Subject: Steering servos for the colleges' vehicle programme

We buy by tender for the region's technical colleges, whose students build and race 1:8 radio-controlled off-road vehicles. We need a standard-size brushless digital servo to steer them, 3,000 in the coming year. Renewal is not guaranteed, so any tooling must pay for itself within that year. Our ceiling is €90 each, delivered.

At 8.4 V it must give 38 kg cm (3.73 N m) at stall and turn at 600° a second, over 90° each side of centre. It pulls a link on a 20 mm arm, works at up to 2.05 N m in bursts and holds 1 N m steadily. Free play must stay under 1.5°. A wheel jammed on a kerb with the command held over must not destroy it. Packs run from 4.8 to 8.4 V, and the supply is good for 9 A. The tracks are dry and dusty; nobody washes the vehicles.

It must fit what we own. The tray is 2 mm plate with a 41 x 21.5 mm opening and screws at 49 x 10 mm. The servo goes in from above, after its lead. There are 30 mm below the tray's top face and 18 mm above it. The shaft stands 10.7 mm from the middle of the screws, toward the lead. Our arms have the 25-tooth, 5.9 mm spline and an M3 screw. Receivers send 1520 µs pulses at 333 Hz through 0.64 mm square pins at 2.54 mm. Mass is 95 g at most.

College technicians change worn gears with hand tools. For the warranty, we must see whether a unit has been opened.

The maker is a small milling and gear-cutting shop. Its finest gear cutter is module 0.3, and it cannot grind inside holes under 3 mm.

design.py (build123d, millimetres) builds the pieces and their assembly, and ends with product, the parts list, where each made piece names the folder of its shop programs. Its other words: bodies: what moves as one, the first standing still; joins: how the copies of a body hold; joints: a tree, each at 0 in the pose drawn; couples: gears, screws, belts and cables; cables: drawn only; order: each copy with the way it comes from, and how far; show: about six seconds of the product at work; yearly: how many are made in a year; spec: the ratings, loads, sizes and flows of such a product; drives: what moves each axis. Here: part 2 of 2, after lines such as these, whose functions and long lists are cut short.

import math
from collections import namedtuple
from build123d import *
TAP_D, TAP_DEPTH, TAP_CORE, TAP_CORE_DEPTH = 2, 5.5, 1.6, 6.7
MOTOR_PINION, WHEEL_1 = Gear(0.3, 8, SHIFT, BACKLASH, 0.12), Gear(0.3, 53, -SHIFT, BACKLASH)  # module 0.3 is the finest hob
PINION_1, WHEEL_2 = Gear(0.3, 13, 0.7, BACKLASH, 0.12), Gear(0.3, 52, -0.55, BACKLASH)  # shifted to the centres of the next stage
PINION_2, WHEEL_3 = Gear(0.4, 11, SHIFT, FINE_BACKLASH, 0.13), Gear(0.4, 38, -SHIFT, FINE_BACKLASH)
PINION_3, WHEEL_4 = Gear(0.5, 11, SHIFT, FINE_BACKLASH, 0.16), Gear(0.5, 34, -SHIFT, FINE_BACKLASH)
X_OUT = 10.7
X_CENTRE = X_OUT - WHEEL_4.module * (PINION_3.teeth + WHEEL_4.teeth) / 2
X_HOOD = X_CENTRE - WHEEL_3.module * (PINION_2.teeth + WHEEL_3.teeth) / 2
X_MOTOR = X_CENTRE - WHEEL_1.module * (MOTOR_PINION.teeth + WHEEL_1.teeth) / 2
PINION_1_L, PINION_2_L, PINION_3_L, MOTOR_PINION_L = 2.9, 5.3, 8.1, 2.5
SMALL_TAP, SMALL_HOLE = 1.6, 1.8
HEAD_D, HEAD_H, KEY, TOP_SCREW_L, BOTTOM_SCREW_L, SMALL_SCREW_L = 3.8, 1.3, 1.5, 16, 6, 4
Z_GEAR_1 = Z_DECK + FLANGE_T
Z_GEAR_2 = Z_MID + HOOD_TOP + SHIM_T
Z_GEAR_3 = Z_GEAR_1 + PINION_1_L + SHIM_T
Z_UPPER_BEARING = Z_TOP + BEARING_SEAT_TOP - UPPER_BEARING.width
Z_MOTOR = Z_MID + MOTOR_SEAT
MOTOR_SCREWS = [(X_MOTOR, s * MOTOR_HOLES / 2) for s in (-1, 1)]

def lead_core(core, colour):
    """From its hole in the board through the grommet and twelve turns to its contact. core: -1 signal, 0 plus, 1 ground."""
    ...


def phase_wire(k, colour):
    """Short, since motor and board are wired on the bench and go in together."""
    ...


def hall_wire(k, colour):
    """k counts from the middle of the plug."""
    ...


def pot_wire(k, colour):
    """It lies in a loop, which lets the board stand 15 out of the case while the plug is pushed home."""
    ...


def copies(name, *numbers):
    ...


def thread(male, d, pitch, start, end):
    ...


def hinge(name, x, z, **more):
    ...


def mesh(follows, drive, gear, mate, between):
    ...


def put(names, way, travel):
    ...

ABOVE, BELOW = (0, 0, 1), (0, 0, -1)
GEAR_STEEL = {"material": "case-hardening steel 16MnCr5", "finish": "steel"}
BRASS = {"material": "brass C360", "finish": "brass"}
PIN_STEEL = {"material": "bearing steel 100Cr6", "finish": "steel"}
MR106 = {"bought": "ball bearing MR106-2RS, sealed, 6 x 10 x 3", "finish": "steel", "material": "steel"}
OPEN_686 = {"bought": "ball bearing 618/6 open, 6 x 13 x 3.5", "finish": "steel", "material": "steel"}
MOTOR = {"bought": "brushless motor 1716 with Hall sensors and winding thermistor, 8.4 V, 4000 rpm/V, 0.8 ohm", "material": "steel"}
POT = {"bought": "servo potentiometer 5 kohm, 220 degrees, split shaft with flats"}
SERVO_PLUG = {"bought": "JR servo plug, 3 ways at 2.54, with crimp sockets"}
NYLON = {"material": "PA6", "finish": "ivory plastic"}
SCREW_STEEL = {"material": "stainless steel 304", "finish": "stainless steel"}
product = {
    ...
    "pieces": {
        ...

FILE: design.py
        "Second wheel": {"folder": "wheel_2", **GEAR_STEEL},
        "First pinion": {"folder": "pinion_1", **GEAR_STEEL},
        "First wheel": {"folder": "wheel_1", **GEAR_STEEL},
        "Motor pinion": {"folder": "motor_pinion", **GEAR_STEEL},
        "Long gear pin": {"folder": "long_pin", **PIN_STEEL},
        "Short gear pin": {"folder": "short_pin", **PIN_STEEL},
        "Pin bush": {"folder": "bush", **BRASS},
        "Short pin bush": {"folder": "short_bush", **BRASS},
        "Driver board": {"folder": "board", "material": "FR4", "finish": "green"},
        "Thermal pad": {"folder": "thermal_pad", "material": "silicone", "finish": "light blue rubber"},
        "Grommet": {"folder": "grommet", "material": "rubber NBR", "finish": "black rubber"},
        "Top screw": {"bought": "low head socket screw M2x16 A2", **SCREW_STEEL, "threads": [thread(True, TAP_D, 0.4, (0, 0, 0), (0, 0, -TOP_SCREW_L))]},
        "Bottom screw": {"bought": "low head socket screw M2x6 A2", **SCREW_STEEL, "threads": [thread(True, TAP_D, 0.4, (0, 0, 0), (0, 0, -BOTTOM_SCREW_L))]},
        "Pan screw": {"bought": "ISO7045 M1.6x4"},
        "Shim": {"bought": "shim washer 2.6 x 3.5 x 0.1", **SCREW_STEEL},
        "Short pin shim": {"bought": "shim washer 2.1 x 3.5 x 0.1", **SCREW_STEEL},
        "Bearing inner ring": {**MR106, "grams": 0.2},
        "Bearing outer ring": {**MR106, "grams": 0.5},
        "Lower bearing inner ring": {**OPEN_686, "grams": 0.5},
        "Lower bearing outer ring": {**OPEN_686, "grams": 1.4},
        "Motor stator": {**MOTOR, "finish": "nickel", "grams": 14,
                         "threads": [thread(False, SMALL_TAP, 0.35, (0, y, 0), (0, y, -2.5)) for _, y in MOTOR_SCREWS]},
        "Motor rotor": {**MOTOR, "finish": "steel", "grams": 4},
        "Potentiometer body": {**POT, "finish": "black plastic", "material": "PBT-GF30", "grams": 0.9},
        "Potentiometer shaft": {**POT, "finish": "brass", "material": "brass", "grams": 0.7},
        "Hall socket": {"bought": "JST BM06B-SRSS-TB socket", **NYLON, "grams": 0.1},
        "Hall plug": {"bought": "JST SHR-06V-S-B plug", **NYLON, "grams": 0.1},
        "Sensor socket": {"bought": "JST BM03B-SRSS-TB socket", **NYLON, "grams": 0.1},
        "Sensor plug": {"bought": "JST SHR-03V-S-B plug", **NYLON, "grams": 0.1},
        "Plug housing": {**SERVO_PLUG, "finish": "black plastic", "material": "PA6", "grams": 0.2},
        "Plug contact": {**SERVO_PLUG, "finish": "tin", "material": "phosphor bronze", "grams": 0.1},
        "Inspection seal": {"bought": "self-adhesive seal label, round 7", "finish": "white plastic", "material": "PET", "grams": 0.01},
    },
    "bodies": {
        "case": ["Middle case-1"],
        "output": ["Output gear-1", "Lower bearing outer ring-1", "Bearing inner ring-1", "Potentiometer shaft-1"],
        "gear 3": ["Third pinion-1", "Third wheel-1"],
        "gear 2": ["Second pinion-1", "Second wheel-1"],
        "gear 1": ["First pinion-1", "First wheel-1"],
        "rotor": ["Motor rotor-1", "Motor pinion-1"],
    },
    # Every screw goes in with medium threadlocker; teeth, pins and bearings are greased.
    "joins": [
        ["Pin bush-1", "Middle case-1", "press"], ["Pin bush-2", "Top case-1", "press"], ["Short pin bush-1", "Top case-1", "press"],
        ["Lower bearing outer ring-1", "Output gear-1", "press"], ["Bearing outer ring-1", "Top case-1", "press"],
        ["Motor pinion-1", "Motor rotor-1", "glue"],
        # The splines' tips centre and hold the wheels; their flanks, bedded in retaining compound, carry the torque.
        ["First wheel-1", "First pinion-1", "press"], ["Second wheel-1", "Second pinion-1", "press"], ["Third wheel-1", "Third pinion-1", "press"],
        ["Hall socket-1", "Driver board-1", "solder"], ["Sensor socket-1", "Driver board-1", "solder"],
        # These three are sprung push fits, which come apart by hand
        ["Hall plug-1", "Hall socket-1", "press"], ["Sensor plug-1", "Sensor socket-1", "press"], ["Potentiometer shaft-1", "Output gear-1", "press"],
        ["Thermal pad-1", "Bottom cover-1", "glue"],  # the pad's own tack holds it
        # Each seal lies across a seam and sticks to both sides of it
        ["Inspection seal-1", "Middle case-1", "glue"], ["Inspection seal-2", "Top case-1", "glue"],
    ],
    "joints": [
        hinge("output", X_OUT, Z_UPPER_BEARING, range=[-90, 90]),  # the controller's range; the tab stops at STOP_ANGLE
        hinge("gear 3", X_CENTRE, Z_GEAR_3 + PINION_3_L / 2),
        hinge("gear 2", X_HOOD, Z_GEAR_2 + PINION_2_L / 2),
        hinge("gear 1", X_CENTRE, Z_GEAR_1 + PINION_1_L / 2),
        hinge("rotor", X_MOTOR, Z_MOTOR),
    ],
    "couples": [
        mesh("gear 3", "output", PINION_3, WHEEL_4, ["Third pinion-1", "Output gear-1"]),
        mesh("gear 2", "gear 3", PINION_2, WHEEL_3, ["Second pinion-1", "Third wheel-1"]),
        mesh("gear 1", "gear 2", PINION_1, WHEEL_2, ["First pinion-1", "Second wheel-1"]),
        mesh("rotor", "gear 1", MOTOR_PINION, WHEEL_1, ["Motor pinion-1", "First wheel-1"]),
    ],
    # The motor gives 19 mN m at its limit of 8 A, and runs at 30,000 rpm on 8.4 V against the drag of the 283:1 train.
    # The last stage's flanks bear 2070 MPa at stall and 1530 at the working torque, its roots 710 and 390.
    # Rated is the working torque, in bursts: the closed case sheds the heat of 1.3 N m, and the winding's thermistor cuts a longer load back to that.
    "drives": [{"joint": "output", "by": ["Motor stator-1", "Motor rotor-1"], "rated": 2.05, "peak": 3.73, "speed": 600, "brake": False}],
    # Rails: VBAT, 4.8 to 8.4 V, 7 A at stall on 8.4 V and 8 A at most, from the receiver through the red and brown cores to J1 and polymer capacitor C1;
    #   +3V3, 40 mA, from regulator U2, for the controller, the current amplifier, the Hall sensors and the potentiometer.
    # Command: 1520 us pulses at 333 Hz on the orange core, J1 to a timer input of controller U1.
    # Motor: three half bridges, Q1 to Q6, with push-pull gate drivers U3 to U5, through J2 and three phase wires. Shunt R1 and
    #   amplifier U6 report its current at 0.2 V an ampere, which the controller holds to 8 A; its program is no part of this design.
    # Hall sensors and the thermistor in the winding: six wires to socket J3. Potentiometer: three wires to socket J4 and U1's converter.
    # There is no brake, fan or stop button: taking the supply away stops the drive.
    "cables": [
        lead_core(-1, "#f08a24 plastic"), lead_core(0, "#e0241e plastic"), lead_core(1, "#7e3426 plastic"),
        *[phase_wire(k - 1, f"{colour} plastic") for k, colour in enumerate(("blue", "yellow", "green"))],
        *[hall_wire(k - 2.5, f"{colour} plastic") for k, colour in enumerate(("red", "blue", "yellow", "green", "white", "black"))],
        *[pot_wire(k - 1, f"{colour} plastic") for k, colour in enumerate(("black", "white", "red"))],
    ],
    "order": [
        {"put": ["Middle case-1"]},
        put(["Pin bush-1"], ABOVE, 10),
        put(["Potentiometer body-1", "Potentiometer shaft-1"], BELOW, 30),
        put(copies("Pan screw", 3, 4), BELOW, 22),
        # On the bench the phase wires and the lead are soldered to the board, the grommet is slid up the lead and the Hall plug is pushed home.
        # Motor, board and grommet go in as one; with 15 to go, the sensor's plug is pushed home from the side.
        {"group": "motor", "steps": [{"put": ["Motor stator-1", "Motor rotor-1"]}, put(["Motor pinion-1"], ABOVE, 5)]},
        {"group": "board", "steps": [{"put": ["Driver board-1"]}, put(["Hall socket-1", "Sensor socket-1"], ABOVE, 5), put(["Hall plug-1", "Sensor plug-1"], ABOVE, 5),
                                     put(["@motor"], ABOVE, 10), put(["Grommet-1"], (1, 0, 0), 5)]},
        put(["@board"], BELOW, 25),
        put(copies("Pan screw", 1, 2), ABOVE, 12),
        {"group": "cover", "steps": [{"put": ["Bottom cover-1"]}, put(["Thermal pad-1"], ABOVE, 5)]},
        put(["@cover"], BELOW, 5),
        put(copies("Bottom screw", 1, 2, 3, 4), BELOW, 8),
        put(["Long gear pin-1", "Short gear pin-1"], ABOVE, 12),
        {"group": "first gear", "steps": [{"put": ["First wheel-1"]}, put(["First pinion-1"], ABOVE, 4)]},
        put(["@first gear"], ABOVE, 15),
        put(["Shim-1", "Short pin shim-1"], ABOVE, 12),
        {"group": "second gear", "steps": [{"put": ["Second wheel-1"]}, put(["Second pinion-1"], ABOVE, 4)]},
        put(["@second gear"], ABOVE, 14),
        {"group": "output shaft", "steps": [{"put": ["Output gear-1"]}, put(["Lower bearing inner ring-1", "Lower bearing outer ring-1"], BELOW, 5)]},
        put(["@output shaft"], ABOVE, 12),
        {"group": "third gear", "steps": [{"put": ["Third wheel-1"]}, put(["Third pinion-1"], BELOW, 4)]},
        put(["@third gear"], ABOVE, 18),
        {"group": "top", "steps": [{"put": ["Top case-1"]}, put(["Pin bush-2", "Short pin bush-1"], BELOW, 14), put(["Bearing inner ring-1", "Bearing outer ring-1"], BELOW, 15)]},
        put(["@top"], ABOVE, 22),
        put(copies("Top screw", 1, 2, 3, 4), ABOVE, 25),
        put(copies("Inspection seal", 1, 2), (-1, 0, 0), 10),
        # The plug comes crimped to the lead
        {"put": ["Plug housing-1", *copies("Plug contact", 1, 2, 3)], "from": [0, 0, 1], "travel": 5},
    ],
    "show": [{"move": {"output": 60}, "seconds": 1}, {"move": {"output": -60}, "seconds": 1.2}, {"move": {"output": 90}, "seconds": 1.4},
             {"move": {"output": -90}, "seconds": 1.5}, {"move": {"output": 0}, "seconds": 0.9}],
    # The watts are those of a stall, which lasts 0.6 s; running, it takes about 8.6
    "spec": {"grams": 80, "volts": 8.4, "watts": 59, "loads": [{"joint": "output", "newton_metres": 3.73}]},
}
